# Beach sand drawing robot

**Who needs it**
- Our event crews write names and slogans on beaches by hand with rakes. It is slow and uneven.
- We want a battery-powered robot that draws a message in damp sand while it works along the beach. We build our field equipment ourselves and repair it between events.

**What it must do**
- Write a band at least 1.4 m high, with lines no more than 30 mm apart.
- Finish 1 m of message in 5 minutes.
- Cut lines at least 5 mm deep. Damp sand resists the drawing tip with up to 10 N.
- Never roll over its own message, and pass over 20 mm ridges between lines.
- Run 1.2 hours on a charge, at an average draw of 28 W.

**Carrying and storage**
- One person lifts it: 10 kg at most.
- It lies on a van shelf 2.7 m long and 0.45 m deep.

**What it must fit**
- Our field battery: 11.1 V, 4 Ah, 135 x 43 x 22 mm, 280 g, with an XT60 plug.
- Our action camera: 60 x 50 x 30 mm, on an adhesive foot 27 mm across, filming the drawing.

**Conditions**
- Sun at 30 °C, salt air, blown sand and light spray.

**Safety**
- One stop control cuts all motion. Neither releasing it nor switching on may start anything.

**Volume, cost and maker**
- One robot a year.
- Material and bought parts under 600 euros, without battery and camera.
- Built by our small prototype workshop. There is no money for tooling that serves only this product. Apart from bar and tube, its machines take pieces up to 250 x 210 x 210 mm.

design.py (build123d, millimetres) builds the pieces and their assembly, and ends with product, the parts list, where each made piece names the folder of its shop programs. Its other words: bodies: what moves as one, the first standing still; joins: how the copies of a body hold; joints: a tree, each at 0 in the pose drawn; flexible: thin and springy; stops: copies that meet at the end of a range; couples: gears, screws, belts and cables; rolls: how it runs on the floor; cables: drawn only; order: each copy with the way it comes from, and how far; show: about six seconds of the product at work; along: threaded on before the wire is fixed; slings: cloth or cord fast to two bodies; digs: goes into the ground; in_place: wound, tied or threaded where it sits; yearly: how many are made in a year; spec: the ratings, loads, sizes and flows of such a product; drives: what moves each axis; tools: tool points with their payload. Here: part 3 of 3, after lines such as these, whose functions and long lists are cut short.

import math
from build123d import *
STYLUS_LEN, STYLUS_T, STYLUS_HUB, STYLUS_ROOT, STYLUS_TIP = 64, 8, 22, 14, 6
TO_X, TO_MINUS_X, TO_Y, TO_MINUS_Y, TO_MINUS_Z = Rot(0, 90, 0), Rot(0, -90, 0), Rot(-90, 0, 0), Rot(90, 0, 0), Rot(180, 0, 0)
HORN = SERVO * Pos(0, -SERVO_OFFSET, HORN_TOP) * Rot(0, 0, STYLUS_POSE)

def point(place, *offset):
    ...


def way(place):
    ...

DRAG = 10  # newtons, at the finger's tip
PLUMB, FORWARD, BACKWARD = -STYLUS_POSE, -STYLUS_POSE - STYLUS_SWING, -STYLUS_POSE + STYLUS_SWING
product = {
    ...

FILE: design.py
    "show": [
        {"move": {"scan": 60}, "seconds": 0.2, "steady": True},
        {"move": {"scan": 120, "stylus": PLUMB - 10}, "seconds": 0.2, "steady": True},
        {"move": {"scan": 300}, "seconds": 0.6, "steady": True},
        {"move": {"scan": 360, "stylus": FORWARD}, "seconds": 0.2, "steady": True},
        {"move": {"scan": 420, "stylus": PLUMB - 10}, "seconds": 0.2, "steady": True},
        {"move": {"scan": 600}, "seconds": 0.6, "steady": True},
        {"move": {"scan": 660, "stylus": FORWARD}, "seconds": 0.2, "steady": True},
        {"move": {"stylus": BACKWARD}, "seconds": 0.5},
        {"move": {"roll": 30}, "seconds": 0.6},
        {"move": {"scan": 600, "stylus": PLUMB + 10}, "seconds": 0.2, "steady": True},
        {"move": {"scan": 300}, "seconds": 1, "steady": True},
        {"move": {"scan": 240, "stylus": BACKWARD}, "seconds": 0.2, "steady": True},
        {"move": {"scan": 180, "stylus": PLUMB + 10}, "seconds": 0.2, "steady": True},
        {"move": {"scan": -120}, "seconds": 1, "steady": True},
        {"move": {"scan": -180, "stylus": BACKWARD}, "seconds": 0.2, "steady": True},
        {"move": {"roll": 60}, "seconds": 0.6},
    ],
    "spec": {
        "grams": 7900,
        "volts": 11.1, "watts": 28, "run_hours": 1.2,
        # The sand's drag acts at the tip, square to the finger
        "loads": [{"on": "Stylus-1", "newtons": DRAG, "way": way(HORN * TO_X), "at": point(HORN, 0, -STYLUS_LEN, STYLUS_T / 2)},
                  {"joint": "stylus", "newton_metres": DRAG * STYLUS_LEN / 1000}],
    },
}
